A university robotics team enters the children's-size class of a humanoid soccer league. It needs a walking, two-legged robot that plays by itself on artificial turf: it finds the ball, walks to it, turns, kicks, and gets up again after a fall. Nobody may steer it, and it may carry no cable. It has to sense how its weight rests on uneven turf. League rules allow only passive, human-like senses.

Students build, repair and carry the robots. Between halves a handler lifts one off the field with one hand and changes its battery at the touchline. The team already owns chargers for three-cell 11.1 V lithium packs, and the robot must use them. When a robot misbehaves, somebody must be able to reach in and make it go limp without losing the computer's record of what went wrong. Robots fall many times in a match, mostly on turf but sometimes on the hard floor beside it.

| Target or limit | Value |
|---|---|
| Robots a year | 6 |
| Height with legs straight (class rule) | 400 to 900 mm |
| Mass, ready to play | 8 kg at most |
| Ball | size 1, about 140 mm across |
| Play on one charge | 25 min at 120 W average |
| Battery voltage | 11.1 V |
| Battery change | no tools |
| View | from a ball at its toes to the horizon, and 90° to each side |
| Emergency stop | one switch on the body; all joints limp, computer still running |
| Falls from standing, any direction, hard floor | nothing broken or bent; gets up from front and back |
| Carrying | one hand |

**Design reasoning**

**What the legs must hold**

I size the servos at the 8 kg limit. The hard cases are standing on one leg in a step or kick, rising from a squat, and falling.

To walk, turn and sidestep, each leg needs hip yaw, roll and pitch, a knee, and ankle pitch and roll. Leaving out yaw would save two drives, but the robot could then turn only by scuffing its feet on turf. Three axes in each arm let it push itself up, and two in the neck aim one camera. That makes twenty.

Thigh and shin are 180 mm each, and the ankle stands 70 mm above the floor, so the hip is at 430 mm. With the head tipped fully up, the top is at about 826 mm. Links of 220 mm would stride further but reach 906 mm, over the class limit.

On one leg with the knee bent 50°, the knee stands 180 × sin 25° = 76 mm ahead of the hip-ankle line. About 7.15 kg lies above it: 7.15 × 9.81 × 0.076 = 5.3 N m. Leaning the trunk forward reduces this. In the deepest squat on two legs, knees at 140°, each takes 6.3 × 9.81 × 0.169 / 2 = 5.2 N m. A 5.5 N m servo would be almost stalled, so the legs get MX-106R bus servos, 8.0 N m at 11.1 V. The other leg axes, against the same 8.0 N m:

- Hip roll on one leg: 4.7 kg of trunk at 46 mm and the free leg's 1.64 kg at 92 mm give 3.6 N m.
- Hip pitch, holding a straight leg level: 1.16 kg × 9.81 × 0.29 m = 3.3 N m.
- Ankle pitch, until the foot tips over its rear cleats: 8 × 9.81 × 0.078 = 6.1 N m.
- Ankle roll, over the outer cleats at 62 mm: 4.9 N m.
- Hip yaw carries no weight in its turning direction, only turf friction and inertia.

Heat is tighter than strength. A servo holds about a quarter of its stall torque for long, here 2.0 N m. On two legs at 50° each knee takes 6.3 × 9.81 × 0.076 / 2 = 2.35 N m, too much for waiting. At 35° it takes 1.7 N m, so the robot waits like that, and the controller reads the servo temperatures. Walking misses the 2.0 N m: even at 35° the standing knee bears 7.15 × 9.81 × 0.054 = 3.8 N m, and half the time at that heats like a steady 2.7 N m. A straighter gait with rests must be worked out, or stronger servos chosen.

The arms use MX-64R servos, 5.5 N m. With half the weight on two hands, each bears 20 N; at 208 mm from the elbow that is 4.1 N m. At the full 338 mm from the shoulder it would be 6.6 N m, so the hands must be drawn well within 280 mm, where the shoulder stalls, before pushing. The head needs about 0.2 N m, and an MX-28R gives 2.3.

**Joints that do not hang on a servo shaft**

I could hang each link on its horn alone. Kicks and falls would then bend the output shaft, so every pitch and roll joint but shoulder pitch has the horn on one side and a small ball bearing on the other. At hip and ankle, the pitch and roll axes cross. Stacking them would be simpler to build, but it lengthens the leg and complicates foot placement. The pitch servo sits between two 2 mm side plates and two 5 mm milled cross plates, and the roll servo is screwed to the back of the rear one. The same block serves all four places.

Hip yaw and shoulder pitch can only be held from one side. Each gets a 30 × 41 × 5 crossed-roller bearing in a milled housing. It is rated at about 38 N m of tilt, against 8 N m from a stalled hip servo. Neck pan has no such bearing: the light head hangs on the servo's own shaft.

**Sheet, because there are six**

Six robots a year pay for no moulds or casting patterns. Printed links would need thick sections at every horn. I use laser-cut aluminium: 6061-T6 for loaded flat plates and 5052-H32 where bends are tight. The leg yokes are 3 mm 6061, bent round a generous 7.5 mm radius. Holes that need position are drilled or reamed in jigs. Housings and cross plates are milled, hubs turned. Head shells, battery box and toe pieces are sintered nylon.

Each shin plate has one end on an idler bearing, so the pair could turn against each other. A 16 mm tube with flanged ends, behind the gold cross-braced panel, ties them together.

**Feet on turf**

Contact switches would say only that a foot has landed. Four 20 kg bar load cells in each foot show where the weight rests; even 78 N on one cell is below its 196 N rating, which leaves a factor of 2.5 for landing shock, to be measured. The foot plate is 164 × 104 mm, which leaves 22 mm between the feet. Turned acetal cleats stand under the cells. The toe bar lies 30 to 40 mm above the floor, so it meets the ball below its centre.

**Falling on its face**

Foam thick enough for a forward fall would cover the chest's switches, lamps and vents. Instead, two spring guards rise in front of the chest, each of three nested 2.5 mm leaves in hardened 42CrMo4. I estimate that a skewed fall on a hard floor puts 11.8 J into one guard, with 710 N at its tip. The lever to the bend is 103 mm: 710 × 103 / (3 × 20 × 2.5² / 6) = 1,170 MPa, against a yield of about 1,400. It gives about 34 mm; the stop switch stands 44 mm behind the tips. The four 7075 posts carry this into the pelvis, at an estimated 420 MPa in the rear ones. Thick foam on seat and back is meant to take backward falls.

**Power and leads**

5 Ah at 11.1 V is 55.5 Wh. Using nine tenths of it at 120 W gives 25 minutes. The pack is 140 mm long and the torso 136 mm deep inside, so it lies across the lower box. It slides out to the left behind a door with two captive thumb screws.

Daisy-chaining the servos would need the fewest leads, but a servo socket bears 3 A and a leg servo draws 4.8 A stalled. Each leg and arm servo therefore has its own lead, from the power board or from a hub board in the thigh, behind a resetting fuse that holds 3 A and passes a stall for seconds only. Only head tilt follows pan, and each foot's amplifier follows its ankle roll servo. The arm leads arch loosely over the shoulders. The stop switch cuts the servo rail only.

**Building and servicing**

The two-servo blocks, feet and legs are built aside. The pelvis takes its posts, yaw drives and battery box, then the legs. The torso cage follows with computer and power board, then covers, guards, battery, head and arms. The back cover is the service lid: with it off, the power board's plugs and fuses are in reach.

**Check against the brief**

- Height: met, about 826 mm at most.
- Mass: my first budget was 6.3 kg; the pieces add up to about 7.2 kg. Met on that estimate, with 0.8 kg left for larger pack, lid and arm foam; to be weighed.
- Charge: missed once the pack has aged. A new one gives 25 min on paper, with nothing spare; to be tested. It must become a 6 Ah pack: 6 × 11.1 × 0.9 / 120 = 0.5 h, or 30 min when new and still 25 with a sixth of its charge lost. That adds about 80 g and, at the same length and width, 9 mm of height. The battery box already fills the room between the yaw drives, the front posts and the computer tray, so it has to be worked out how the tray can rise and where the leads above the computer then run.
- Voltage: 11.1 V from three cells, met. The pack balances itself and has no balance lead; the team must be asked whether its chargers accept that.
- Battery change: met without tools, but the left arm must be swung back first.
- Ball: the toe bar meets it below its centre; the kick is to be tested.
- View: pan is ±120° and tilt 30° up to 80° down, so the travel is met. The last of the downward tilt needs the head facing ahead; sight of the ball at the toes is to be tested.
- Stop: met. There are no brakes, so the robot folds up when it is used. Its legs can then trap fingers, so the handler must hold it up by the strap with one hand and throw the switch with the other.
- Falls: missed until lid and arms are sized for them. The guards and posts hold on estimate; the lid behind the back pad is not sized for a fall. Both directions are to be tested. At 8 kg the guard stress rises to 1,170 × √(8 / 7.2) = 1,230 MPa, and that in the rear posts to about 440 MPa against a yield of about 500: both are thin margins, for a single fall. Fatigue over many falls has to be worked out too, and the sections thickened if need be. The controller must tip the head back behind the guards in time, as a knock to it goes into the pan servo's shaft. A sideways fall lands on an arm that I have not sized for it. Lid and arms must be worked out for these falls, then the lid stiffened and the arms padded with foam as the sums ask, at some cost in mass. The model that follows has neither this nor the larger pack yet, and it can't be released before pack, lid, arms, fatigue and knee heat are settled. Getting up is to be tested.
- Carrying: met by a webbing strap behind the neck. In a catch at 5 g its anchors bear an estimated 55 MPa, against a yield of about 275.
- Six a year: met without dedicated moulds.
- Rules: camera, load cells, encoders and inertial sensor are passive, and battery and computer are aboard: met. Unsteered play is to be tested.

Other compromises: the hip yokes meet when both legs together turn out by 38°. A stalled hip yaw twists the shin by an estimated 3°. The servos are not sealed against turf dust; covers for them have yet to be worked out.

design.py (build123d, millimetres) builds the pieces and their assembly, and ends with product, the parts list, where each made piece names the folder of its shop programs. Part 1 of 4:

FILE: design.py
"""Soccer humanoid of the KidSize class: twenty bus servos between cut and bent aluminium plates.

+x is forward, +y the robot's left. Each link has a frame of its own, with z along it.
"""
import math
from typing import NamedTuple

from build123d import *


# ---------------------------------------------------------------- skeleton
ANKLE_Z, SHIN, THIGH, HIP_Y = 70, 180, 180, 46
SHOULDER_X, SHOULDER_Z, SHOULDER_OUT, UPPER_ARM = -13, 198, 36, 130
NECK_X, NECK_RISE = 8, 48

# The stance, in degrees. The left foot stands a step ahead of the right.
RIGHT, LEFT = -1, 1
LEAN, THIGH_ANGLE, SHIN_ANGLE, STEP = 4, 26, 24, 14
ARM_BACK, ARM_OUT, ELBOW_BEND = {RIGHT: 11, LEFT: 5}, {RIGHT: 5, LEFT: 4}, {RIGHT: 54, LEFT: 44}
HEAD_PAN, HEAD_UP = 27, 14

# ---------------------------------------------------------------- stock and holes
SKIN, THIN, SHEET, THICK = 1.2, 1.5, 2, 3  # sheet gauges; in 5052 a bend's inner radius is one thickness
CLEAR = {2: 2.2, 2.5: 2.7, 3: 3.2, 4: 4.3, 5: 5.3}
COUNTERBORE, COUNTERBORE_DEPTH = 4.8, 3  # for M2.5 cap screws
LEAD_IN, SEAT_LEAD_IN = 0.4, 0.3
CLINCH_HOLE, CLINCH_SHANK, CLINCH_BODY, CLINCH_HEIGHT = 4.2, 0.9, 6.3, 1.5  # self-clinching nuts M2.5 and M3
HEAT_INSERT = (4, 4)  # M3: hole, length
NUTS = {2: (4, 1.6), 2.5: (5, 2)}  # ISO 4032: across flats, high
DOWEL, DOWEL_LENGTH, DOWEL_SEAT, DOWEL_SLIP = 2, 6, 2, 2.05  # ISO 2338 m6: pressed into H7 in the milled piece, a slip fit in the plate
CABLE_HOLE, GROMMET_BORE, GROMMET_RIM, GROMMET_LIP = 22, 18, 24, 1.5  # a USB-A plug passes


# ---------------------------------------------------------------- bus servos: Dynamixel MX case and horn faces
class Servo(NamedTuple):
    """Output along +z, case along +x, origin on the axis in the middle of the case."""
    nose: float  # axis to the near end
    tail: float  # axis to the far end
    width: float
    ledge: float  # middle to the faces with the case holes
    rows: tuple  # case holes, along the case
    track: float  # and across it
    horn: float
    circle: float
    pilot: float
    thread: float
    grams: float
    stall: float  # N m at the pack's 11.1 V; the motor bears a quarter of it for long
    rpm: float

    @property
    def boss(self):
        return self.ledge + BOSS

    @property
    def face(self):
        return self.boss + HORN_PROUD

    @property
    def spots(self):
        return [(x, y * self.track / 2) for x in self.rows[1:] for y in (-1, 1)]

    @property
    def socket(self):
        return (self.rows[1] + self.rows[2]) / 2

    @property
    def ring(self):
        return [polar(self.circle / 2, 45 * k) for k in range(8)]


BOSS, HORN_PROUD, HORN_THICK, HORN_PILOT, IDLER_THREAD = 2.5, 3, 5, 1, 7
CASE_FLANGE, CASE_HOLE = 2, 7  # plain holes through a flange, each over a side pocket for a loose nut
SOCKET, SOCKET_Z, SERVO_PLUG = (12.5, 7, 5), 3, 6  # a Molex Mini-SPOX four-pin socket in each long side, and its plug's length
# The cases are drawn to their catalogue size and hole pattern, without their ribs and their end holes
LARGE = Servo(15, 50, 40, 20.5, (-4, 18, 40), 34.6, 28, 22, 10, 2.5, 153, 8.0, 41)
MEDIUM = Servo(13, 48, 40, 18, (-4, 18, 40), 34.6, 28, 22, 10, 2.5, 126, 5.5, 58)
SMALL = Servo(12, 39, 36, 15.5, (-2, 15, 32), 30, 22, 16, 8, 2, 72, 2.3, 50)
BOSS_RIM, BOSS_RELIEF = 1.5, 2  # beyond the horn's radius

# An MF106 flanged bearing opposite each horn, its flange inside the link; its inner ring is clamped between a spacer and a cap
IDLER_BORE, IDLER_OD, IDLER_WIDTH, IDLER_FLANGE, IDLER_FLANGE_T = 6, 10, 3, 11.2, 0.6
IDLER_SEAT, RING_SEAT = 9.99, 40.99  # N7: both outer rings are pressed in
CAP_HEAD, CAP_HEAD_T, CAP_RECESS, CAP_SHORT, JOURNAL = 7.5, 1.2, 1, 0.2, 5.98
IDLER_FOOT, IDLER_FOOT_T, IDLER_SPACER = 16, 1.6, HORN_PROUD - IDLER_FLANGE_T
CAP_SHANK = IDLER_WIDTH + IDLER_SPACER + CAP_RECESS - CAP_SHORT  # it ends short of the recess's floor
# A crossed-roller bearing on each overhung axis. It bears 38 N m of tilt; a stalled hip servo gives 8
RING_BORE, RING_OD, RING_WIDTH = 30, 41, 5
RING_NIP = 0.15  # journal and seat are so much shorter than the rings, which come up to 0.075 under width: both are clamped
HUB_COLLAR, HUB_COLLAR_T, HUB_FLANGE_T, HUB_JOURNAL = 33, 6, 2, 30.01
HUB_SOCKET, HUB_SOCKET_DEPTH, HUB_HOLLOW = 28.05, 1, 17  # the socket takes the horn's rim
COLLAR_SPIGOT, COLLAR_SPIGOT_LENGTH, COLLAR_HOLLOW, COLLAR_WEB, COLLAR_BORE, COLLAR_PILOT = 16.96, 2, 14, 1.5, 6, 1.5
HUB_LENGTH = HUB_FLANGE_T + RING_WIDTH - RING_NIP
HOUSING_RIM, HOUSING_EAR, HOUSING_LUG, HOUSING_THROAT, HOUSING_STEP = 23, 17, 3, 38, 25
HOUSING_T = RING_WIDTH + HUB_FLANGE_T + BOSS + HORN_PROUD
HOUSING_EARS = [(-HOUSING_EAR, -HOUSING_EAR), (-HOUSING_EAR, HOUSING_EAR)]
HOUSING_DOWELS = [(LARGE.socket, side * LARGE.track / 2) for side in (-1, 1)]

# ---------------------------------------------------------------- hip and ankle blocks, yokes
CROSS_T, CROSS_GAP, BLOCK_FROM, BLOCK_TO, BLOCK_SCREWS = 5, 0.5, 5, 51, (11.5, 47)
CROSS_X = LARGE.width / 2 + CROSS_GAP
BLOCK_HALF = CROSS_X + CROSS_T
BLOCK_SPOTS = [(x, y * (CROSS_X + CROSS_T / 2)) for x in BLOCK_SCREWS for y in (-1, 1)]
BLOCK_DOWEL, CROSS_THREAD = LARGE.socket, 7
CROSS_WINDOW, CROSS_NOTCH = (13.5, -15, 43.5, 15), 14  # before the pitch servo's front socket; its lead leaves by the notch
BLOCK_DOWELS = [(BLOCK_DOWEL, y * (CROSS_X + CROSS_T / 2)) for y in (-1, 1)]
ROLL_SERVO_X = -BLOCK_HALF - LARGE.ledge
YOKE_RISE, YOKE_WIDTH, YOKE_END, YOKE_GAP = 40, 44, 16, 2
YOKE_BEND = 7.5  # 6061-T6 needs 2.5 thicknesses
YOKE_FRONT, YOKE_REAR = BLOCK_HALF + YOKE_GAP, ROLL_SERVO_X - LARGE.face
YOKE_SPOTS = [(x, y) for x in (-58, 15) for y in (-16, 16)]
TRUNNION_T, TRUNNION_SEAT, TRUNNION_PILOT, TRUNNION_STEP, TRUNNION_PIN = 2, 10, 9.96, 3.8, 4.5

# ---------------------------------------------------------------- thigh and shin
# Each plate is drawn along its band, with the knee at the origin; the band is skewed to the line between the axes.
THIGH_SKEW, THIGH_BAND, THIGH_PANEL_AT = 12, (6, 42), 80
SHIN_SKEW, SHIN_BAND, SHIN_PANEL_AT = 10, (-4, 27), -59
KNEE_RING, KNEE_SERVO_TILT = 36, 37  # the ring that bolts the thigh to the knee servo's cheeks
CHEEK_FROM, CHEEK_TO, CHEEK_HALF, CHEEK_PAD, CHEEK_PAD_T, CHEEK_WINDOW = 13, 51, 21.5, 29, 1, 16
CHEEK_T = LARGE.face - LARGE.ledge
CHEEK_DOWEL_ANGLE = 67.5  # two dowels between the ring's screws
HUB_BOARD, HUB_BOARD_AT, HUB_BOARD_SPOTS = (50, 32), (22, 83), [(-21, 0), (21, 0)]  # inside each thigh
HUB_PLUGS = {"supply": (0, 0), "bus": (0, -11), "hip roll": (15, -11), "hip pitch": (15, 11), "knee": (-15, -11), "ankle pitch": (-15, 11), "ankle roll": (0, 11)}
PANEL_LENGTH, PANEL_EDGE, PANEL_BAR, PANEL_RIM, PANEL_SCREW_IN = 68, 5, 4, 8, 9
PANEL_SCREWS, WRIST_SCREWS = (-26, 0, 26), (-9, 9)
# A tube lies across each shin, between the panel's flanges and behind its screws
BRACE_TUBE, BRACE_BORE, BRACE_FILLET, BRACE_SET_BACK, BRACE_HALF = 16, 14, 4, 6, LARGE.face - SHEET
BRACE_FLANGE_T, BRACE_FRONT, BRACE_REAR, BRACE_LUG = 3.5, 10.5, 9, 5.5  # its flanges reach so far before and behind its axis
BRACE_SLOT, BRACE_SLOT_DEPTH, BRACE_SLOT_ROOT = 8, 1.7, 1
BRACE_SPOTS = [(BRACE_SET_BACK, v) for v in PANEL_SCREWS[::2]]

# ---------------------------------------------------------------- foot
FOOT_HEEL, FOOT_TOE, FOOT_IN, FOOT_OUT = -84, 80, 35, 69
FOOT_TOP = ANKLE_Z - YOKE_RISE
FOOT_X, FOOT_Y = (FOOT_HEEL + FOOT_TOE) / 2, (FOOT_OUT - FOOT_IN) / 2
CELL_LENGTH, CELL_SIDE, CELL_HOLES, CELL_GAP, CELL_TRACK = 80, 12.7, (5, 20), 1, 45  # TAL220 bar load cell
CELL_SCREWS = [way * (CELL_GAP + x) for way in (-1, 1) for x in CELL_HOLES]
CELL_TOP = FOOT_TOP - THICK - SHEET
CLEAT_HEIGHT, CLEAT_LAND, CLEAT_ROOT, CLEAT_TIP, CLEAT_POCKET, CLEAT_POCKET_DEPTH = CELL_TOP - CELL_SIDE, 4, 14, 11, 7.5, 6
TOE_BAR, TOE_RAIL, TOE_SCREWS, TOE_SCREW_X, TOE_COUNTERSINK = (20, 10), (12, 15, 74), (-28, 0, 28), 70, 6.8
TOE_CLEAR = 3.6  # ISO 273 coarse, in bar and foot plate: the printed rail's inserts stray by 0.3 from end to end
TOE_WALL, TOE_RIB = 2, 8  # both are hollow toward the foot plate, with a rib at each screw
FOOT_POCKET_XS, FOOT_POCKETS, FOOT_POCKET_DEPTH, FOOT_RIB = ((-80, -63), (26, 63)), 3, 2, 5  # under heel and toe, which carry no cleat
AMPLIFIER, AMPLIFIER_AT, AMPLIFIER_SCREWS = (44, 26, 7), (-2, 34), (-18, 18)
FOOT_CABLE_HOLE = (-46, 36)

# ---------------------------------------------------------------- torso, from the hip axis
FRONT, REAR, SIDE = 56, -80, 73  # inner faces
PELVIS_Z = YOKE_RISE + HUB_COLLAR_T  # top of the pelvis plate
BOX_BOTTOM, BOX_TOP, CHEST_BOTTOM, DECK_Z, BEVEL = PELVIS_Z - THICK, 88, 92, 230, 16
POST, FRONT_POST, FRONT_POST_TAPER, POST_TOP, POST_THREAD = 8, 20, (80, 140), 208, 8
POST_XS, POST_Y, GUARD_Y = (REAR + POST / 2, FRONT - POST / 2), SIDE - POST / 2, SIDE - FRONT_POST / 2
POST_SPOTS = [(x, side * y) for x, y in zip(POST_XS, (POST_Y, GUARD_Y)) for side in (RIGHT, LEFT)]
SEAT_SCREWS, COVER_SCREWS, SKIRT_SCREW, SIDE_SCREWS = (60, 78), (100, 183), 66, (116, 156, 203)
GUARD_SCREWS = [(way * 4.5, 57) for way in (-1, 1)]  # side by side, far below the bend, where the leaves carry no moment
BUSH_SUNK = 4  # the door's screws run in steel bushes, pressed into the posts from inside and ending so far short of the outside
THUMB_HEAD, THUMB_HEAD_T, THUMB_NECK, THUMB_NECK_LENGTH, THUMB_LENGTH = 10, 3.5, 2.3, 6.5, 10  # captive in the door's own thread
DECK_REAR, DECK_FRONT, DECK_TAB, DECK_TAB_DROP, DECK_SCREW_Z = REAR + BEVEL + 1, FRONT - BEVEL - 1, 20, 16, 220
DECK_SCREWS = (DECK_REAR + DECK_TAB / 2, DECK_FRONT - DECK_TAB / 2)
DECK_ARM_HOLE, DECK_HEAD_HOLE = (-48, 44), (-48, 0)
DECK_CABLE_HOLES = [DECK_HEAD_HOLE, DECK_ARM_HOLE, (DECK_ARM_HOLE[0], -DECK_ARM_HOLE[1])]
DECK_WINDOW_XS, DECK_WINDOW_YS = ((-31, -3), (4, 32)), (25, 62)
ANCHOR_AT, ANCHOR_LEAN, ANCHOR_SLOT, ANCHOR_BAR, ANCHOR_EAR = (-77, 235), 15, (22, 3.5), 5, 4.5  # it leans along the line that the robot hangs by
ANCHOR_SCREWS, ANCHOR_WINDOW = [(POST_XS[0], SIDE_SCREWS[-1]), (DECK_SCREWS[0], DECK_SCREW_Z)], (-73, 220, 18)
STRAP_WIDTH, STRAP_T, STRAP_CORE, STRAP_CORE_FROM, STRAP_LEG, STRAP_BEND, STRAP_TAIL = 20, 1.5, 3, 3.8, 3, 8, 30
STRAP_HALF = SIDE + SHEET + (THIN - STRAP_CORE) / 2  # inside the core
TRAY_Z, TRAY_REAR, TRAY_FLANGE, TRAY_FRONT, TRAY_DROP, TRAY_SCREWS, TRAY_SCREW_Z = 114, -53, 10, 48, 14, (-44, 2), 105.5
# The board sways 5 on its mounts in the hardest fall on the guards, and has 7 to the chest and the posts
COMPUTER, COMPUTER_AT, COMPUTER_HOLES, MOUNT = 102, (-2, -3), 90, 8
COMPUTER_SPOTS = [(COMPUTER_AT[0] + a * COMPUTER_HOLES / 2, COMPUTER_AT[1] + b * COMPUTER_HOLES / 2) for a in (-1, 1) for b in (-1, 1)]
PORTS = {"power": (-28, 9), "network": (-9, 9), "camera": (9, 12), "spare": (9, 5), "control": (28, 12), "radio": (28, 5)}  # along the board's edge, over its underside
USB_A, BARREL, RJ45, PLUG_DEPTH, PLUG_BODY = (12, 4.5), 5.5, (11.7, 8), 9, 14  # the plugs' own sizes
PORT_WINDOW = (-40, 121, 36, 143)  # in the left side plate, before the computer's sockets
ARM_WINDOWS = [(-68, 114, -47, 150), (SHOULDER_X - 11, 151, SHOULDER_X + 11, 172)]  # in both, beside the leads and the shoulder servo
AIR_WINDOWS = {RIGHT: (-40, 121, -12, 143), LEFT: (18, 184, 40, 208)}
PELVIS_CABLE_HOLE = (0, 0)  # between the hip yokes, where neither of them comes
# The pack lies across the lower box and slides out to the left, behind the front post
BATTERY, BATTERY_Z, BATTERY_LEADS = (26, 140, 46), 60, (68.5, 70)
BAY_REAR, BAY_WALL, BAY_HEADROOM, BAY_HALF, BAY_BOSS, BAY_SCREWS, BAY_NOTCH = 15.2, 1, 3, 72.5, 8, [(34, -22), (34, 22)], (8, 14)
# Foam strips, squeezed by a quarter, hold the pack to the rear wall and the floor; swollen by a tenth, it still has 1.9 of room
SIDE_PAD, SIDE_PAD_FITTED, TOP_PAD, BAY_PAD, BAY_PAD_RAMP, BAY_PAD_NOSE, BAY_VENT = 6, 4.5, 4, (130, 8), 20, 2, (36, 26)
BAY_WIDTH, BAY_TOP = BATTERY[0] + SIDE_PAD_FITTED + 2 * BAY_WALL, BATTERY_Z + BATTERY[2] + BAY_HEADROOM + BAY_WALL
BAY_X, BATTERY_X, BATTERY_MIDDLE = BAY_REAR + BAY_WIDTH / 2, BAY_REAR + BAY_WALL + BATTERY[0] / 2, BATTERY_Z + BATTERY[2] / 2
END_PAD, END_PAD_FITTED, END_PAD_Z = (22, 16, 3), 2, 70
BATTERY_Y = BAY_WALL - BAY_HALF + END_PAD_FITTED + BATTERY[1] / 2
DOOR_GAP, PULL_STRAP, PULL_STRAP_T = 0.5, (20, 60, 25), 0.5  # the strap: wide, glued length, tail
DOOR_VENT, DOOR_VENTS, DOOR_VENTS_AT = 30, 8, (-24, 66)  # beside the hip yaw servo
DOOR_TAB = (BAY_REAR, BAY_REAR + BAY_WIDTH - DOOR_GAP, BAY_TOP)
XT60, XT60_POLE, XT60_PANEL, XT60_FLANGE, XT60_SCREWS = (8, 16), 3.6, (11, 19), (16, 34, 3), (-12.5, 12.5)  # XT60E-M panel socket
XT60_AT, BRACKET_WIDTH, BRACKET_TOP, BRACKET_FOOT, BRACKET_SCREWS = (-63, 36, 70), 20, 88, 16, [(-68, 25), (-58, 25)]
CONVERTER, CONVERTER_X, CONVERTER_SCREWS = (44, 36, 18), -44, (-26, 26)
SIDE_WINDOW, ROCKER_AT = (27, 161, 20, 26), (33, 197)
LAMPS = {"Blue lamp": (-20, 178), "Red lamp": (-20, 166), "Green lamp": (-38, 178)}
BUTTONS, STOP_SWITCH, PORT_SLOT = [(-2, 164), (15, 164)], (32, 164), (26, 181, 44, 7)
BUTTON_BUSH, STOP_BUSH, BUSH_LENGTH, PANEL_NUT = 7, 6, 5, 2
VENT, VENT_SLANT, VENT_YS, VENT_ZS = (20, 4), 35, (10, 30, 50), (108, 120, 132, 144)
CONTROL_BOARD, POWER_BOARD, BOARD_T, BOARD_CORNER, BOARD_Z, BOARD_INSET = (100, 56), (120, 60), 1.6, 2, 180, 4
CONTROL_SPOTS, POWER_SPOTS = ([(a * (w / 2 - BOARD_INSET), b * (h / 2 - BOARD_INSET)) for a in (-1, 1) for b in (-1, 1)] for w, h in (CONTROL_BOARD, POWER_BOARD))
POWER_PLUGS = {"battery": (0, -13.5), "converter": (-46, 3), "main switch": (-28, 3), "stop switch": (52, 10), "link": (36, 10), "neck": (0, 25),
               **{f"{s} {name}": (way * x, y) for s, way in (("right", 1), ("left", -1)) for name, (x, y) in
                  {"leg": (27, -16), "leg bus": (14, -25), "hip yaw": (44, -25), "shoulder pitch": (42, 25), "shoulder roll": (28, 25), "elbow": (14, 25)}.items()}}
CONTROL_PLUGS = {"usb": (8, -12), "link": (-8, 3), "Blue lamp": (20, -23), "Red lamp": (28, -23), "Green lamp": (36, -23), "button 1": (2, -23), "button 2": (-15, -23)}
STANDOFF, SHORT_STANDOFF, LONG_STANDOFF = 4.2, 10, 25
CARRIER_X, CARRIER_DEPTH, CARRIER_BAR, CARRIER_SCREW_X, CARRIER_SCREWS = -40.5, 16, 7, -51, (160, 200)
SERVICE_DEPTH = 16  # the twin USB socket behind the chest's slot
PAD_WIDTH, PAD_EDGE, BACK_PAD, SEAT_PAD, BELLY_PAD = 124, 5, (34, 88, 194), (44, -6, 84), (104, 40, 10)
SEAT_FLANGE, BACK_LIP, BACK_SEAM = 12, 10, 1  # beside and between the pads
GUARD_WIDTH, GUARD_LEAF, GUARD_FROM, GUARD_FOOT, GUARD_ROOT, GUARD_ANGLE, GUARD_RUN, GUARD_RADIUS, GUARD_TOP = 20, 2.5, 51, 26, 21, 52, 15, 62, 33
GUARD_LEAVES, GUARD_END_WIDTHS, GUARD_SHORT = ("Chest guard", "Middle guard leaf", "Rear guard leaf"), (12, 5, 5), 14  # two leaves behind the first
GUARD_TIP, GUARD_TIP_T, GUARD_TIP_IN, GUARD_TIP_EDGE = 12, 5, 7, 1.5

# ---------------------------------------------------------------- arm
SHOULDER_YOKE_END, ARM_LINK_SCREWS, ARM_LINK_HOLE = 16, 10, 18
FOREARM_HALF, HOOP_BAND, HOOP = 17, 8, ((146, 33), (177, 31))  # the hoop's two arcs: distance from the elbow, radius
WRIST_AT, WRIST_LENGTH, HOOP_SPACER, HOOP_SPACER_ANGLE, SPACER_THREAD = 94, 30, 6, 68, 7
JOGGLE_AT, JOGGLE, JOGGLE_ANGLE = 54, 5, 13  # the plates draw together under the cuff
HAND_HALF = MEDIUM.face - JOGGLE
SPACER_LENGTH = 2 * HAND_HALF
CLOTH, CUFF, CUFF_SLANT, SLEEVE_TOP, SLEEVE_BEND, SLEEVE_FULLNESS = 1, 72, 20, 42, 55, 2.7
CAP_BROW, CAP_RISE, CAP_DROP, ARMHOLE_AT = 6, 22, 66, 15  # the shoulder cap, from the roll axis; its inner side is open
# Inside of the sleeve: distance down the arm, half depth, half width.
SLEEVE_ROWS = [(0, 30, 25.3), (68, 30, 25.3), (92, 29.5, 29.5), (115, 30, 33), (135, 30.5, 33.5), (176, 25.5, 31), (196, 22.2, 27.8), (240, 22.2, 27.8)]
FOLDS_FROM, FOLD_PITCH, FOLD_HEIGHT, FOLDS = 106, 24, 2.2, 3  # the cloth bunches at the elbow

# ---------------------------------------------------------------- neck and head, from the tilt axis
NECK_WIDTH, NECK_WINDOW = 26, (8, 11)
HEAD_WALL, HEAD_HALF, HEAD_WINDOW = 2, 27, (-6, 18, 6, 29)
HEAD_OUTLINE = [(-15, 16, 6), (16, 16, 6), (47, 37, 11), (70, 53, 7), (68, 84, 8), (29, 77, 15), (-13, 42, 8)]
HEAD_CROWN = [(8, 52, 8), (47, 42, 10), (69, 54, 7), (67, 83, 8), (30, 76, 14)]
CAMERA, CAMERA_AT, CAMERA_LUG = (28, 94, 34), (68, 68), (12, 14, 12)


def polar(radius, angle):
    return radius * math.cos(math.radians(angle)), radius * math.sin(math.radians(angle))


KNEE_RING_AT = polar(KNEE_RING, 90 - KNEE_SERVO_TILT)
KNEE_RING_SPOTS = [tuple(Vector(KNEE_RING + x, y).rotate(Axis.Z, 90 - KNEE_SERVO_TILT))[:2] for x, y in LARGE.ring]
CHEEK_DOWELS = [(KNEE_RING + x, way * y) for x, y in [polar(LARGE.circle / 2, CHEEK_DOWEL_ANGLE)] for way in (-1, 1)]
KNEE_DOWELS = [tuple(Vector(x, y).rotate(Axis.Z, 90 - KNEE_SERVO_TILT))[:2] for x, y in CHEEK_DOWELS]
THIGH_STANDOFFS = [(HUB_BOARD_AT[0], HUB_BOARD_AT[1] + v) for v, _ in HUB_BOARD_SPOTS]
HIP_AT, ANKLE_AT = polar(THIGH, 90 - THIGH_SKEW), polar(SHIN, SHIN_SKEW - 90)
WRIST_SPOTS = [(0, v - WRIST_AT) for v in WRIST_SCREWS]
HOOP_SPOTS = [(way * (x := polar(HOOP[1][1] - HOOP_BAND / 2, HOOP_SPACER_ANGLE))[1], -HOOP[1][0] - x[0]) for way in (-1, 1)]


# ================================================================ sketches that many pieces share
def contour(*circles):
    """The face inside a taut band round circles (x, y, r), taken anticlockwise; a negative r is a hollow."""
    runs = []
    for (x0, y0, r0), (x1, y1, r1) in zip(circles, circles[1:] + circles[:1]):
        way = math.atan2(y1 - y0, x1 - x0) + math.asin((r0 - r1) / math.hypot(x1 - x0, y1 - y0))
        out = Vector(math.sin(way), -math.cos(way))
        runs.append((Vector(x0, y0) + out * r0, Vector(x1, y1) + out * r1))
    edges = []
    for (a, b), (c, _) in zip(runs, runs[1:] + runs[:1]):
        edges.append(Edge.make_line(a, b))
        if (c - b).length > 1e-6:
            edges.append(Edge.make_tangent_arc(b, b - a, c))
    return Face(Wire(edges))


def strip(thickness, start, heading, *moves):
    """The edge view of bent sheet. It lies to the left of a path of lengths and (angle, inner radius) bends."""
    here, left, right = Vector(*start), [], []
    for move in moves:
        side = Vector(*polar(thickness, heading + 90))
        if isinstance(move, tuple):
            angle, radius = move
            reach = radius + thickness if angle > 0 else -radius
            centre = here + Vector(*polar(reach, heading + 90))
            for edges, r in ((right, reach), (left, reach - thickness)):
                edges.append(Edge.make_three_point_arc(*(centre + Vector(*polar(r, heading - 90 + angle * k / 2)) for k in range(3))))
            heading += angle
            here = right[-1] @ 1
        else:
            there = here + Vector(*polar(move, heading))
            right.append(Edge.make_line(here, there))
            left.append(Edge.make_line(here + side, there + side))
            here = there
    return Face(Wire([*right, Edge.make_line(right[-1] @ 1, left[-1] @ 1), *left, Edge.make_line(left[0] @ 0, right[0] @ 0)]))


def channel(low, high, depth, thickness, radius=None):
    """The edge view of a U whose web lies on y = 0, with its legs' inner faces at x = low and x = high."""
    radius = radius or thickness
    leg, bend = depth - thickness - radius, (90, radius)
    return strip(thickness, (low - thickness, depth), -90, leg, bend, high - low - 2 * radius, bend, leg)


def discs(diameter, spots, at=(0, 0)):
    return [Face(Wire.make_circle(diameter / 2, Plane((at[0] + x, at[1] + y, 0)))) for x, y in spots]


def horn_holes(servo, at=(0, 0)):
    return discs(CLEAR[servo.thread], servo.ring, at) + discs(servo.pilot + 0.2, [at])


def idler_seat(face, gauge, both=False):
    """To cut from sheet that lies over that plane: a bearing's seat with a lead-in on the plane, or on both sides of a plate that serves left and right."""
    r, c = IDLER_SEAT / 2, SEAT_LEAD_IN
    top = [(r, gauge - c), (r + c, gauge)] if both else [(r, gauge)]
    return Solid.revolve(lathe((0, 0), (r + c, 0), (r, c), *top, (0, gauge)), 360, Axis.Z).moved(face.location)


def boss_relief(servo):
    return discs(servo.horn + 2 * BOSS_RELIEF, [(0, 0)])


def housing_holes():
    """In the plate that a bearing housing stands on, and that keeps its bearing in."""
    return discs(HOUSING_THROAT, [(0, 0)]) + discs(CLEAR[2.5], LARGE.spots + HOUSING_EARS) + discs(DOWEL_SLIP, HOUSING_DOWELS)


def sketch(faces, plane=Plane.XY):
    """Faces laid on a plane, to extrude or revolve."""
    return [plane * face for face in (faces if isinstance(faces, list) else [faces])]


def lathe(*points):
    """A half section of (radius, height) points, to revolve about z."""
    return Face(Wire.make_polygon([(r, 0, z) for r, z in points]))


def box_outline(x0, y0, x1, y1, r):
    return contour((x0 + r, y0 + r, r), (x1 - r, y0 + r, r), (x1 - r, y1 - r, r), (x0 + r, y1 - r, r))


UP, DOWN, ACROSS, AHEAD, BACK = (0, 0, 1), (0, 0, -1), (0, 1, 0), (1, 0, 0), (-1, 0, 0)
OUT, IN = ACROSS, (0, -1, 0)


# ================================================================ legs
def thigh_plate(holes):
    rear, front = THIGH_BAND
    with BuildPart() as plate:
        with BuildSketch():
            add(contour((*KNEE_RING_AT, KNEE_RING_AT[0] - rear), (front - 12, 44, 12), (front + 30, 128, -30), (*HIP_AT, 17), (rear + 20, 150, 20)))
            add(holes + discs(CLEAR[2.5], KNEE_RING_SPOTS) + discs(DOWEL_SLIP, KNEE_DOWELS), mode=Mode.SUBTRACT)
            with Locations([(front - PANEL_SCREW_IN, THIGH_PANEL_AT + v) for v in PANEL_SCREWS]):
                Circle(CLEAR[2.5] / 2, mode=Mode.SUBTRACT)
        extrude(amount=SHEET)
    return plate.part


def make_outer_thigh_plate():
    return thigh_plate(horn_holes(LARGE, HIP_AT))


def make_inner_thigh_plate():
    with BuildPart() as plate:
        add(thigh_plate(discs(STANDOFF, THIGH_STANDOFFS)))
        add(idler_seat(Plane(HIP_AT), SHEET, both=True), mode=Mode.SUBTRACT)
    return plate.part


def shin_plate(horn_at, idler_at):
    rear, front = SHIN_BAND
    with BuildPart() as plate:
        with BuildSketch():
            add(contour((0, 0, 15), (rear - 8, -24, -8), (rear + 20, -152, 20), (*ANKLE_AT, 15), (front + 25, -135, -25), (front - 24, -14, 24)))
            add(horn_holes(LARGE, horn_at), mode=Mode.SUBTRACT)
            with Locations([(front - PANEL_SCREW_IN, SHIN_PANEL_AT + v) for v in PANEL_SCREWS]):
                Circle(CLEAR[2.5] / 2, mode=Mode.SUBTRACT)
        extrude(amount=SHEET)
        add(idler_seat(Plane(idler_at), SHEET, both=True), mode=Mode.SUBTRACT)
    return plate.part


def make_outer_shin_plate():
    return shin_plate((0, 0), ANKLE_AT)


def make_inner_shin_plate():
    return shin_plate(ANKLE_AT, (0, 0))


def braced_panel(half, length, cells, screws, screw_in):
    """An X-braced web on z = 0 with holes for clinch nuts in its two flanges, which ties a pair of plates against side loads."""
    pitch = (length - PANEL_BAR) / cells
    wide, long = 2 * (half - PANEL_RIM), pitch - PANEL_BAR
    slant = math.degrees(math.atan2(long, wide))
    with BuildPart() as panel:
        extrude(sketch(channel(SHEET - half, half - SHEET, screw_in + PANEL_EDGE, SHEET), Plane.XZ), length / 2, both=True)
        with BuildSketch() as windows:
            with GridLocations(0, pitch, 1, cells):
                Rectangle(wide, long)
                Rectangle(math.hypot(wide, long) + PANEL_BAR, PANEL_BAR, rotation=slant, mode=Mode.SUBTRACT)
                Rectangle(math.hypot(wide, long) + PANEL_BAR, PANEL_BAR, rotation=-slant, mode=Mode.SUBTRACT)
            fillet(windows.vertices(), 0.8)
        extrude(amount=SHEET, mode=Mode.SUBTRACT)
        between = [box_outline(a + PANEL_EDGE + 1, 3 * SHEET + 1, b - PANEL_EDGE - 1, 2 * screw_in + PANEL_EDGE, 2) for a, b in zip(screws, screws[1:])]
        extrude(sketch(discs(CLINCH_HOLE, [(y, screw_in) for y in screws]) + between, Plane.YZ), half, both=True, mode=Mode.SUBTRACT)
    return panel.part


def make_leg_panel():
    return braced_panel(LARGE.face, PANEL_LENGTH, 2, PANEL_SCREWS, PANEL_SCREW_IN)


def make_shin_brace():
    """Each shin plate has one end on an idler: this tube keeps the two from turning against each other, which would twist the shin.

    The panel's end screws are tapped into its lugs; the slot in each end passes the panel's middle nut.
    """
    inner = BRACE_HALF - BRACE_FLANGE_T
    low, high = [(*spot, BRACE_LUG / 2) for spot in BRACE_SPOTS]
    with BuildPart() as brace:
        with BuildSketch():
            add(contour(low, (0, 0, BRACE_FRONT), high, (0, 0, BRACE_REAR)))
            add(discs(BRACE_BORE, [(0, 0)]) + discs(2.5, BRACE_SPOTS), mode=Mode.SUBTRACT)
        extrude(amount=BRACE_HALF, both=True)
        revolve(sketch(box_outline(BRACE_TUBE / 2, -inner, PANEL_LENGTH, inner, BRACE_FILLET), Plane.XZ), Axis.Z, mode=Mode.SUBTRACT)
        with BuildSketch(Plane.YZ), Locations((0, BRACE_HALF), (0, -BRACE_HALF)):
            RectangleRounded(BRACE_SLOT, 2 * BRACE_SLOT_DEPTH, BRACE_SLOT_ROOT)
        extrude(amount=BRACE_TUBE, both=True, mode=Mode.SUBTRACT)
    return brace.part


def make_knee_cheek():
    with BuildPart() as cheek:
        with BuildSketch():
            add(box_outline(CHEEK_FROM, -CHEEK_HALF, CHEEK_TO, CHEEK_HALF, 4))
            add(boss_relief(LARGE), mode=Mode.SUBTRACT)
        extrude(amount=CHEEK_T - CHEEK_PAD_T)
        extrude(discs(CHEEK_PAD, [(KNEE_RING, 0)]), CHEEK_T, UP)
        extrude(discs(2.5, LARGE.ring, (KNEE_RING, 0)) + discs(CHEEK_WINDOW, [(KNEE_RING, 0)]) + discs(DOWEL_SEAT, CHEEK_DOWELS), CHEEK_T, UP, mode=Mode.SUBTRACT)
        with Locations([(x, y, CHEEK_T - CHEEK_PAD_T) for x, y in LARGE.spots]):
            CounterBoreHole(CLEAR[2.5] / 2, COUNTERBORE / 2, COUNTERBORE_DEPTH)
    return cheek.part


def make_block_plate():
    with BuildPart() as plate:
        with BuildSketch():
            add(box_outline(BLOCK_FROM, -BLOCK_HALF - 1, BLOCK_TO, BLOCK_HALF + 1, 3))
            add(boss_relief(LARGE) + discs(CLEAR[2.5], LARGE.spots + BLOCK_SPOTS) + discs(DOWEL_SLIP, BLOCK_DOWELS), mode=Mode.SUBTRACT)
            add(box_outline(21, -13, 46, 13, 4), mode=Mode.SUBTRACT)
        extrude(amount=SHEET)
    return plate.part


def edge_holes():
    """Tapped in both edges of a cross plate, for the block plates."""
    spots = [(x, CROSS_T / 2) for x in BLOCK_SCREWS]
    return [face for side in (-1, 1) for face in sketch(discs(2.5, spots), Plane.XZ.offset(side * (LARGE.ledge - CROSS_THREAD / 2)))]


def edge_dowel():
    return sketch(discs(DOWEL_SEAT, [(BLOCK_DOWEL, CROSS_T / 2)]), Plane.XZ)


def make_rear_cross_plate():
    with BuildPart() as plate:
        with BuildSketch():
            add(box_outline(BLOCK_FROM, -LARGE.ledge, BLOCK_TO, LARGE.ledge, 1))
            add(boss_relief(LARGE), mode=Mode.SUBTRACT)
            add(box_outline(22, -11, BLOCK_TO + 5, 11, 4), mode=Mode.SUBTRACT)
        extrude(amount=CROSS_T)
        with Locations([(x, y, CROSS_T) for x, y in LARGE.spots]):
            CounterBoreHole(CLEAR[2.5] / 2, COUNTERBORE / 2, COUNTERBORE_DEPTH)
        extrude(edge_holes(), CROSS_THREAD / 2, both=True, mode=Mode.SUBTRACT)
        extrude(edge_dowel(), LARGE.ledge, both=True, mode=Mode.SUBTRACT)
    return plate.part


def front_cross_outline():
    half = LARGE.ledge
    return contour((0, 0, 11), (8, 4 - half, 4), (BLOCK_TO - 1, 1 - half, 1), (BLOCK_TO - 1, half - 1, 1), (8, half - 4, 4))


def front_cross_openings():
    return [box_outline(*CROSS_WINDOW, 4), box_outline(CROSS_WINDOW[2] - 5, -CROSS_NOTCH / 2, BLOCK_TO + 5, CROSS_NOTCH / 2, 4)]


def make_front_cross_plate():
    with BuildPart() as plate:
        with BuildSketch():
            add(front_cross_outline())
            add(front_cross_openings(), mode=Mode.SUBTRACT)
        extrude(amount=CROSS_T)
        with Locations((0, 0, CROSS_T)):
            CounterSinkHole(IDLER_SEAT / 2, IDLER_SEAT / 2 + SEAT_LEAD_IN, counter_sink_angle=90)
        extrude(edge_holes(), CROSS_THREAD / 2, both=True, mode=Mode.SUBTRACT)
        extrude(edge_dowel(), LARGE.ledge, both=True, mode=Mode.SUBTRACT)
    return plate.part


def make_leg_yoke():
    """The same yoke hangs from the hip's hub and stands on the foot. Beside the hub its web bears about 135 MPa with a servo stalled."""
    half, axis = YOKE_WIDTH / 2, (0, YOKE_RISE)
    with BuildPart() as yoke:
        extrude(sketch(channel(YOKE_REAR, YOKE_FRONT, YOKE_RISE + YOKE_END, THICK, YOKE_BEND), Plane.XZ), half, both=True)
        ear = contour((-half, -1, 0), (half, -1, 0), (half - 10, 14, 10), (*axis, YOKE_END - 0.5), (10 - half, 14, 10))
        extrude(sketch(ear, Plane.YZ), 100, both=True, mode=Mode.INTERSECT)
        extrude(sketch(horn_holes(LARGE, axis), Plane.YZ.offset(YOKE_REAR)), -THICK, AHEAD, mode=Mode.SUBTRACT)
        extrude(sketch(discs(TRUNNION_SEAT, [axis]) + discs(2.5, LARGE.ring, axis), Plane.YZ.offset(YOKE_FRONT)), THICK, AHEAD, mode=Mode.SUBTRACT)
        extrude(horn_holes(LARGE) + discs(CLEAR[3], YOKE_SPOTS), THICK, UP, mode=Mode.SUBTRACT)
    return yoke.part


def make_trunnion():
    """Carries the front of a block: its pilot sits in the yoke, its pin in the front cross plate's bearing."""
    flange, pilot, pin, c = LARGE.horn / 2, TRUNNION_PILOT / 2, JOURNAL / 2, LEAD_IN
    step = -TRUNNION_STEP
    with BuildPart() as trunnion:
        revolve(lathe((0, TRUNNION_T), (flange, TRUNNION_T), (flange, 0), (pilot, 0), (pilot, step + c), (pilot - c, step), (pin, step),
                      (pin, step - TRUNNION_PIN + c), (pin - c, step - TRUNNION_PIN), (0, step - TRUNNION_PIN)), Axis.Z)
        extrude(discs(CLEAR[2.5], LARGE.ring), TRUNNION_T, UP, mode=Mode.SUBTRACT)
    return trunnion.part


def make_idler_cap():
    """The journal opposite a horn."""
    bore, head, pin, c = CLEAR[3] / 2, CAP_HEAD / 2, JOURNAL / 2, SEAT_LEAD_IN
    with BuildPart() as cap:
        revolve(lathe((bore, CAP_HEAD_T), (head, CAP_HEAD_T), (head, 0), (pin, 0), (pin, c - CAP_SHANK), (pin - c, -CAP_SHANK), (bore, -CAP_SHANK)), Axis.Z)
    return cap.part


def make_idler_spacer():
    """Its foot spreads the journal's load on the plastic case: 6 MPa with a roll servo stalled. Its nose bears on the inner ring alone."""
    bore, foot, nose = IDLER_BORE / 2, IDLER_FOOT / 2, CAP_HEAD / 2
    with BuildPart() as spacer:
        revolve(lathe((bore, 0), (foot, 0), (foot, IDLER_FOOT_T), (nose, IDLER_FOOT_T), (nose, IDLER_SPACER), (bore, IDLER_SPACER)), Axis.Z)
    return spacer.part


def make_bearing_housing():
    """Holds the bearing of a hip yaw or shoulder pitch axis on one face, and its servo on the other.

    Round the seat its face is relieved, so that the plate bears on the outer ring and on the two far legs alone.
    """
    with BuildPart() as housing:
        with BuildSketch():
            far, track, lug = LARGE.rows[2], LARGE.track / 2, HOUSING_LUG
            half = [(-HOUSING_EAR, -HOUSING_EAR, lug), (0, 0, HOUSING_RIM), (far, -track, lug)]
            add(contour((0, 0, HOUSING_RIM), *half, *[(x, -y, r) for x, y, r in reversed(half)]))
            add(box_outline(HOUSING_RIM, lug - track, far + 10, track - lug, 5), mode=Mode.SUBTRACT)
            add(discs(CLEAR[2.5], LARGE.spots) + discs(2.5, HOUSING_EARS) + discs(DOWEL_SEAT, HOUSING_DOWELS), mode=Mode.SUBTRACT)
        extrude(amount=HOUSING_T)
        seat, throat, floor, rim = RING_SEAT / 2, HOUSING_THROAT / 2, HOUSING_T - RING_WIDTH, HOUSING_T - RING_NIP
        revolve(lathe((0, 0), (throat, 0), (throat, floor), (seat, floor), (seat, rim - LEAD_IN), (seat + LEAD_IN, rim), (0, rim)), Axis.Z, mode=Mode.SUBTRACT)
        with Locations((HOUSING_STEP, 0, rim)):
            Box(2 * HOUSING_STEP, 2 * HOUSING_STEP, RING_NIP, align=(Align.MAX, Align.CENTER, Align.MIN), mode=Mode.SUBTRACT)
    return housing.part


def make_hub():
    """Lengthens a horn into its bearing: horn face at z = 0. The inner ring stands on its flange, and proud of its end."""
    socket, flange, journal, hollow, c = HUB_SOCKET / 2, HUB_COLLAR / 2, HUB_JOURNAL / 2, HUB_HOLLOW / 2, LEAD_IN
    with BuildPart() as hub:
        revolve(lathe((hollow, 0), (socket, 0), (socket, c - HUB_SOCKET_DEPTH), (socket + c, -HUB_SOCKET_DEPTH), (flange, -HUB_SOCKET_DEPTH), (flange, HUB_FLANGE_T),
                      (journal, HUB_FLANGE_T), (journal, HUB_LENGTH - c), (journal - c, HUB_LENGTH), (hollow + c, HUB_LENGTH), (hollow, HUB_LENGTH - c)), Axis.Z)
        extrude(discs(CLEAR[2.5], LARGE.ring), HUB_LENGTH, UP, mode=Mode.SUBTRACT)
    return hub.part


def make_hub_collar():
    """Bears on the inner ring alone, at z = 0: the yoke's eight screws clamp the ring between it and the hub's flange. Its spigot centres it, its pilot the yoke."""
    rim, spigot, hollow, pilot, bore, c = (v / 2 for v in (HUB_COLLAR, COLLAR_SPIGOT, COLLAR_HOLLOW, LARGE.pilot, COLLAR_BORE, 2 * LEAD_IN))
    low, web, top = -COLLAR_SPIGOT_LENGTH, HUB_COLLAR_T - COLLAR_WEB, HUB_COLLAR_T + COLLAR_PILOT
    with BuildPart() as collar:
        revolve(lathe((bore, web), (hollow, web), (hollow, low), (spigot - c, low), (spigot, low + c), (spigot, 0), (rim, 0), (rim, HUB_COLLAR_T),
                      (pilot, HUB_COLLAR_T), (pilot, top - c), (pilot - c, top), (bore, top)), Axis.Z)
        extrude(discs(CLEAR[2.5], LARGE.ring), HUB_COLLAR_T, UP, mode=Mode.SUBTRACT)
    return collar.part


# ================================================================ feet
def foot_plate(side):
    """It lies upside down, with its pockets on top. With the ankle stalled against the toe, the ribs bear 130 MPa."""
    pitch = (FOOT_IN + FOOT_OUT - FOOT_RIB) / FOOT_POCKETS
    with BuildPart() as plate:
        with BuildSketch():
            add(box_outline(FOOT_HEEL, -FOOT_IN, FOOT_TOE, FOOT_OUT, 3))
            cells = [(FOOT_X + x, FOOT_Y + way * CELL_TRACK) for x in CELL_SCREWS for way in (-1, 1)]
            toe, amplifier = [(TOE_SCREW_X, FOOT_Y + y) for y in TOE_SCREWS], [(AMPLIFIER_AT[0] + x, AMPLIFIER_AT[1]) for x in AMPLIFIER_SCREWS]
            add(discs(CLEAR[5], cells) + discs(TOE_CLEAR, toe) + discs(CLEAR[3], amplifier) + discs(3, YOKE_SPOTS) + discs(CABLE_HOLE, [FOOT_CABLE_HOLE]), mode=Mode.SUBTRACT)
            add(box_outline(-52, -19, 9, 19, 5), mode=Mode.SUBTRACT)  # under the yoke
        extrude(amount=THICK)
        with BuildSketch(Plane.XY.offset(THICK)):
            for rear, front in FOOT_POCKET_XS:
                with Locations(((rear + front) / 2, FOOT_Y)), GridLocations(0, pitch, 1, FOOT_POCKETS):
                    RectangleRounded(front - rear, pitch - FOOT_RIB, 5)
        extrude(amount=-FOOT_POCKET_DEPTH, mode=Mode.SUBTRACT)
        if side == LEFT:
            mirror(about=Plane.XZ, mode=Mode.REPLACE)
    return plate.part


def make_right_foot_plate():
    return foot_plate(RIGHT)


def make_left_foot_plate():
    return foot_plate(LEFT)


def make_cell_shim():
    """Under the middle of the foot plate, so that the load cells' free ends can bend."""
    with BuildPart() as shim:
        with BuildSketch():
            RectangleRounded(2 * (CELL_GAP + CELL_HOLES[1] + 6), CELL_SIDE, 1)
            add(discs(CLEAR[5], [(x, 0) for x in CELL_SCREWS]), mode=Mode.SUBTRACT)
        extrude(amount=SHEET)
    return shim.part


def make_cleat():
    bore, pocket, floor = CLEAR[4] / 2, CLEAT_POCKET / 2, CLEAT_HEIGHT - CLEAT_POCKET_DEPTH
    with BuildPart() as cleat:
        revolve(lathe((bore, 0), (CLEAT_ROOT / 2, 0), (CLEAT_ROOT / 2, CLEAT_LAND), (CLEAT_TIP / 2, CLEAT_HEIGHT), (pocket, CLEAT_HEIGHT), (pocket, floor), (bore, floor)), Axis.Z)
    return cleat.part


def toe_pockets(wide, long):
    ends = [-long / 2 + TOE_WALL, *(y + way * TOE_RIB / 2 for y in TOE_SCREWS for way in (-1, 1)), long / 2 - TOE_WALL]
    return [box_outline(TOE_WALL - wide / 2, a, wide / 2 - TOE_WALL, b, 1) for a, b in zip(ends[::2], ends[1::2]) if b - a > TOE_RIB]


def make_toe_bar():
    """Its hollow runs out at both ends."""
    with BuildPart() as bar:
        with BuildSketch(Plane.XZ):
            Rectangle(*TOE_BAR, align=(Align.CENTER, Align.MIN))
        extrude(amount=(FOOT_IN + FOOT_OUT) / 2, both=True)
        extrude(toe_pockets(TOE_BAR[0], FOOT_IN + FOOT_OUT + 4 * TOE_WALL), TOE_BAR[1] - TOE_WALL, UP, mode=Mode.SUBTRACT)
        with Locations([(0, y, TOE_BAR[1]) for y in TOE_SCREWS]):
            CounterSinkHole(TOE_CLEAR / 2, TOE_COUNTERSINK / 2, counter_sink_angle=90)
    return bar.part

def make_toe_rail():
    with BuildPart() as rail:
        Box(TOE_RAIL[0], TOE_RAIL[2], TOE_RAIL[1], align=(Align.CENTER, Align.CENTER, Align.MAX))
        extrude(toe_pockets(TOE_RAIL[0], TOE_RAIL[2]), TOE_RAIL[1] - TOE_WALL, DOWN, mode=Mode.SUBTRACT)
        extrude(discs(HEAT_INSERT[0], [(0, y) for y in TOE_SCREWS]), 2 * HEAT_INSERT[1], DOWN, mode=Mode.SUBTRACT)
    return rail.part


# ================================================================ torso
def make_pelvis_plate():
    with BuildPart() as plate:
        with BuildSketch():
            add(box_outline(REAR, -SIDE, FRONT, SIDE, 1))
            for side in (RIGHT, LEFT):
                add(sketch(housing_holes(), Plane((0, side * HIP_Y, 0), (-1, 0, 0), UP)), mode=Mode.SUBTRACT)
                with Locations((-48, side * HIP_Y)):
                    RectangleRounded(46, 24, 5, mode=Mode.SUBTRACT)
                with Locations((34, side * 44)):
                    RectangleRounded(22, 32, 5, mode=Mode.SUBTRACT)
            with Locations((CONVERTER_X, 0)):
                RectangleRounded(40, 36, 5, mode=Mode.SUBTRACT)
            with Locations((34, 0)):
                RectangleRounded(32, 34, 5, mode=Mode.SUBTRACT)
            add(discs(CLEAR[3], POST_SPOTS + BAY_SCREWS) + discs(CABLE_HOLE, [PELVIS_CABLE_HOLE]), mode=Mode.SUBTRACT)
            add(discs(3, BRACKET_SCREWS + [(CONVERTER_X + x, 0) for x in CONVERTER_SCREWS]), mode=Mode.SUBTRACT)
        extrude(amount=THICK)
    return plate.part


def make_post():
    """Below the side plates the four posts alone carry the torso's shear: this one bears 420 MPa at most in the hardest fall."""
    def across(diameter, heights, plane):
        return sketch(discs(diameter, [(0, z - PELVIS_Z) for z in heights]), plane)

    with BuildPart() as bar:
        Box(POST, POST, POST_TOP - PELVIS_Z, align=(Align.CENTER, Align.CENTER, Align.MIN))
        extrude(across(3, SEAT_SCREWS + COVER_SCREWS, Plane.YZ), POST, both=True, mode=Mode.SUBTRACT)
        extrude(across(STANDOFF, [SKIRT_SCREW], Plane.XZ) + across(3, SIDE_SCREWS, Plane.XZ), POST, both=True, mode=Mode.SUBTRACT)
        extrude(discs(3, [(0, 0)]), POST_THREAD + 2, UP, mode=Mode.SUBTRACT)
    return bar.part


def make_front_post():
    """Wide behind the guard: in the hardest fall it bears 330 MPa there, and each M4 1.9 kN. It lies flat, with x up from the pelvis and y outward."""
    half, length, (wide, narrow) = FRONT_POST / 2, POST_TOP - PELVIS_Z, (z - PELVIS_Z for z in FRONT_POST_TAPER)
    with BuildPart() as bar:
        with BuildSketch():
            add(contour((0, -half, 0), (wide, 0, half), (narrow, half - POST - 10, -10), (length, half - POST, 0), (length, half, 0), (0, half, 0)))
            add(discs(4, [(z - PELVIS_Z, y) for y, z in GUARD_SCREWS]) + discs(3, [(z - PELVIS_Z, POST_Y - GUARD_Y) for z in COVER_SCREWS]), mode=Mode.SUBTRACT)
        extrude(amount=POST)
        across = discs(STANDOFF, [(SKIRT_SCREW - PELVIS_Z, POST / 2)]) + discs(3, [(z - PELVIS_Z, POST / 2) for z in SIDE_SCREWS])
        extrude(sketch(across, Plane.XZ), half, both=True, mode=Mode.SUBTRACT)
        extrude(sketch(discs(3, [(0, POST / 2)]), Plane.YZ), POST_THREAD + 2, AHEAD, mode=Mode.SUBTRACT)
    return bar.part


def side_plate(side, openings):
    with BuildPart() as plate:
        with BuildSketch() as outline:
            Polygon((REAR, CHEST_BOTTOM), (FRONT, CHEST_BOTTOM), (FRONT, DECK_Z - BEVEL), (FRONT - BEVEL, DECK_Z), (REAR + BEVEL, DECK_Z), (REAR, DECK_Z - BEVEL), align=None)
            fillet(outline.vertices(), 3)
            add(sketch(housing_holes(), Plane((SHOULDER_X, SHOULDER_Z, 0), (0, -1, 0), UP)), mode=Mode.SUBTRACT)
            spots = [(x, z) for x in POST_XS for z in SIDE_SCREWS] + [(x, DECK_SCREW_Z) for x in DECK_SCREWS] + [(x, TRAY_SCREW_Z) for x in TRAY_SCREWS]
            add(discs(CLEAR[3], spots + [(CARRIER_SCREW_X, z) for z in CARRIER_SCREWS]) + [box_outline(*window, 4) for window in (*ARM_WINDOWS, AIR_WINDOWS[side])] + openings, mode=Mode.SUBTRACT)
            with Locations(SIDE_WINDOW[:2]):
                RectangleRounded(*SIDE_WINDOW[2:], 4, mode=Mode.SUBTRACT)
        extrude(amount=SHEET)
    return plate.part


def make_right_side_plate():
    return side_plate(RIGHT, [Pos(*ROCKER_AT) * Face.make_rect(12.7, 19)])


def make_left_side_plate():
    rear, front, top = DOOR_TAB
    return side_plate(LEFT, [box_outline(*PORT_WINDOW, 4), box_outline(rear - DOOR_GAP, BOX_TOP, front + DOOR_GAP, top + DOOR_GAP, 1)])


def make_skirt():
    with BuildPart() as skirt:
        with BuildSketch():
            add(box_outline(REAR, BOX_BOTTOM, FRONT, BOX_TOP, 2))
            add(discs(CLEAR[3], [(x, SKIRT_SCREW) for x in POST_XS]), mode=Mode.SUBTRACT)
        extrude(amount=SKIN)
    return skirt.part


def make_battery_door():
    """The lower box's left side. It comes off by two captive thumb screws, and bares the pack's strap and plug."""
    rear, front, top = DOOR_TAB
    with BuildPart() as door:
        with BuildSketch():
            add([box_outline(REAR, BOX_BOTTOM, FRONT, BOX_TOP, 2), box_outline(rear, BOX_BOTTOM, front, top, 2)])
            add(discs(3, [(x, SKIRT_SCREW) for x in POST_XS]), mode=Mode.SUBTRACT)
            with Locations(DOOR_VENTS_AT), GridLocations(2 * VENT[1], 0, DOOR_VENTS, 1):
                SlotOverall(DOOR_VENT, VENT[1], rotation=90, mode=Mode.SUBTRACT)
        extrude(amount=THIN)
    return door.part


def make_belly_plate():
    with BuildPart() as plate:
        with BuildSketch():
            add(box_outline(-SIDE - SKIN, BOX_BOTTOM, SIDE + SKIN, BOX_TOP, 2))
            add(discs(CLEAR[4], [(side * GUARD_Y + y, z) for side in (-1, 1) for y, z in GUARD_SCREWS]), mode=Mode.SUBTRACT)
            with Locations((0, (BOX_BOTTOM + BOX_TOP) / 2)), GridLocations(50, 0, 2, 1):  # under the pad
                RectangleRounded(44, 28, 5, mode=Mode.SUBTRACT)
        extrude(amount=SKIN)
    return plate.part


def cover_section(gauge, bottom, lip=0):
    """A cover's edge view, with its inner face on x = 0, its bevel leaning in at the top, and perhaps a lip turned out at the bottom."""
    tangent = gauge * math.tan(math.radians(22.5))
    rise, bevel = DECK_Z - BEVEL - tangent - bottom, ((45, gauge), BEVEL * math.sqrt(2) - tangent)
    if lip:
        return sketch(strip(gauge, (lip, bottom + gauge), 180, lip - 2 * gauge, (-90, gauge), rise - 2 * gauge, *bevel), Plane.XZ)
    return sketch(strip(gauge, (gauge, bottom), 90, rise, *bevel), Plane.XZ)


def cover_holes(heights):
    return discs(CLEAR[3], [(side * POST_Y, z) for side in (-1, 1) for z in heights])


def make_chest_cover():
    with BuildPart() as cover:
        extrude(cover_section(SKIN, CHEST_BOTTOM), SIDE + SHEET, both=True)
        with BuildSketch(Plane.YZ):
            add(cover_holes(COVER_SCREWS) + discs(STANDOFF, CONTROL_SPOTS, (0, BOARD_Z)))
            add(discs(5.1, LAMPS.values()) + discs(BUTTON_BUSH + 0.2, BUTTONS) + discs(STOP_BUSH + 0.2, [STOP_SWITCH]))
            with Locations(PORT_SLOT[:2]):
                SlotOverall(*PORT_SLOT[2:])
            for side in (-1, 1):
                with Locations([(side * y, z) for y in VENT_YS for z in VENT_ZS if (y, z) != (VENT_YS[-1], VENT_ZS[-1])]):
                    SlotOverall(*VENT, rotation=side * VENT_SLANT)
        extrude(amount=SKIN, mode=Mode.SUBTRACT)
    return cover.part


def make_back_cover():
    """The service lid. It carries nothing but its pad; with it off, every plug and fuse of the power board is in reach."""
    with BuildPart() as cover:
        extrude(cover_section(THIN, SEAT_PAD[2] + BACK_SEAM, BACK_LIP), SIDE + SHEET - DOOR_GAP, both=True)
        with BuildSketch(Plane.YZ):
            add(cover_holes(COVER_SCREWS))
            with Locations((0, (BACK_PAD[1] + BACK_PAD[2]) / 2 + 3)), GridLocations(59, 32, 2, 3):  # under the pad
                RectangleRounded(54, 27, 6)
            with Locations((0, (BACK_PAD[2] + DECK_Z - BEVEL) / 2)), GridLocations(59, 2 * VENT[1], 2, 2):  # vents behind the power board
                SlotOverall(54, VENT[1])
        extrude(amount=THIN, mode=Mode.SUBTRACT)
    return cover.part


def make_seat_plate():
    """Behind the seat pad, flanged on three sides; it bears on the pelvis plate's edge. Its free part yields at 24 N m, twice what a backward fall gives."""
    bottom, top, half, bend = SEAT_PAD[1], SEAT_PAD[2], SIDE + SHEET, 2 * THIN
    with BuildPart() as plate:
        extrude(sketch(channel(THIN - half, half - THIN, SEAT_FLANGE, THIN), Plane((0, 0, bottom + THIN), (0, -1, 0), UP)), top - bottom - THIN, UP)
        lip = strip(THIN, (SEAT_FLANGE, bottom - THIN), 180, SEAT_FLANGE - bend, (-90, THIN), THIN)
        extrude(sketch(lip, Plane.XZ), half - bend - THIN, both=True)
        with BuildSketch(Plane.YZ):
            add(cover_holes(SEAT_SCREWS))
            with Locations([(side * 28, z) for side in (-1, 1) for z in (19, 64)]):
                RectangleRounded(48, 30, 6)
        extrude(amount=THIN, mode=Mode.SUBTRACT)
    return plate.part


def make_board_carrier():
    """Holds the power board between the side plates, its parts to the rear. x runs to the robot's right, z to the rear."""
    height = POWER_BOARD[1] + 2 * THICK
    with BuildPart() as carrier:
        extrude(sketch(channel(THIN - SIDE, SIDE - THIN, CARRIER_DEPTH, THIN), Plane.XZ), height / 2, both=True)
        between = box_outline(CARRIER_SCREWS[0] - BOARD_Z + CARRIER_BAR, CARRIER_BAR, CARRIER_SCREWS[1] - BOARD_Z - CARRIER_BAR, 2 * CARRIER_DEPTH, 3)
        extrude(sketch(discs(CLINCH_HOLE, [(z - BOARD_Z, CARRIER_X - CARRIER_SCREW_X) for z in CARRIER_SCREWS]) + [between], Plane.YZ), SIDE, both=True, mode=Mode.SUBTRACT)
        with BuildSketch():
            add(discs(STANDOFF, POWER_SPOTS))
            RectangleRounded(POWER_BOARD[0] - 5 * BOARD_INSET, height - 2 * CARRIER_BAR, 5)
            RectangleRounded(2 * (SIDE - THIN - CARRIER_BAR), POWER_BOARD[1] - 5 * BOARD_INSET, 5)
        extrude(amount=THIN, mode=Mode.SUBTRACT)
    return carrier.part


def make_strap_anchor():
    """Clamped metal on metal by two of a side plate's screws. In a catch at 5 g each bears 130 N, and the bar over the slot 55 MPa."""
    (x, z), (along, up), rim = ANCHOR_AT, polar(ANCHOR_SLOT[0] / 2 - 2, ANCHOR_LEAN), ANCHOR_SLOT[1] / 2 + ANCHOR_BAR
    with BuildPart() as anchor:
        with BuildSketch():
            add(contour(*[(*spot, ANCHOR_EAR) for spot in ANCHOR_SCREWS], (x + along, z + up, rim), (x - along, z - up, rim)))
            add(discs(CLEAR[3], ANCHOR_SCREWS) + discs(ANCHOR_WINDOW[2], [ANCHOR_WINDOW[:2]]), mode=Mode.SUBTRACT)
            with Locations(ANCHOR_AT):
                RectangleRounded(*ANCHOR_SLOT, 1, rotation=ANCHOR_LEAN, mode=Mode.SUBTRACT)
        extrude(amount=THIN)
    return anchor.part


def make_strap_core():
    """Thick webbing that fills the grip, between the strap and its tails. Its ends stand on the anchors' bars."""
    bend = (-90, STRAP_BEND)
    with BuildPart() as core:
        section = strip(STRAP_CORE, (-STRAP_HALF, STRAP_CORE_FROM), 90, STRAP_LEG, bend, 2 * (STRAP_HALF - STRAP_BEND), bend, STRAP_LEG)
        extrude(sketch(section, Plane.XZ), STRAP_WIDTH / 2, both=True)
    return core.part


def make_carry_strap():
    """Webbing from side to side behind the neck. Each end goes through an anchor's slot, folds back at z = 0, and is box-stitched over the tail's length."""
    leg, flat = STRAP_CORE_FROM + STRAP_LEG, STRAP_HALF - STRAP_BEND
    end = [STRAP_TAIL, (90, STRAP_BEND - STRAP_T), leg, (-180, STRAP_CORE / 2), leg, (-90, STRAP_BEND + STRAP_CORE)]
    with BuildPart() as strap:
        section = strip(STRAP_T, (STRAP_TAIL - flat, leg + STRAP_BEND), 180, *end, 2 * flat, *reversed(end))
        extrude(sketch(section, Plane.XZ), STRAP_WIDTH / 2, both=True)
    return strap.part
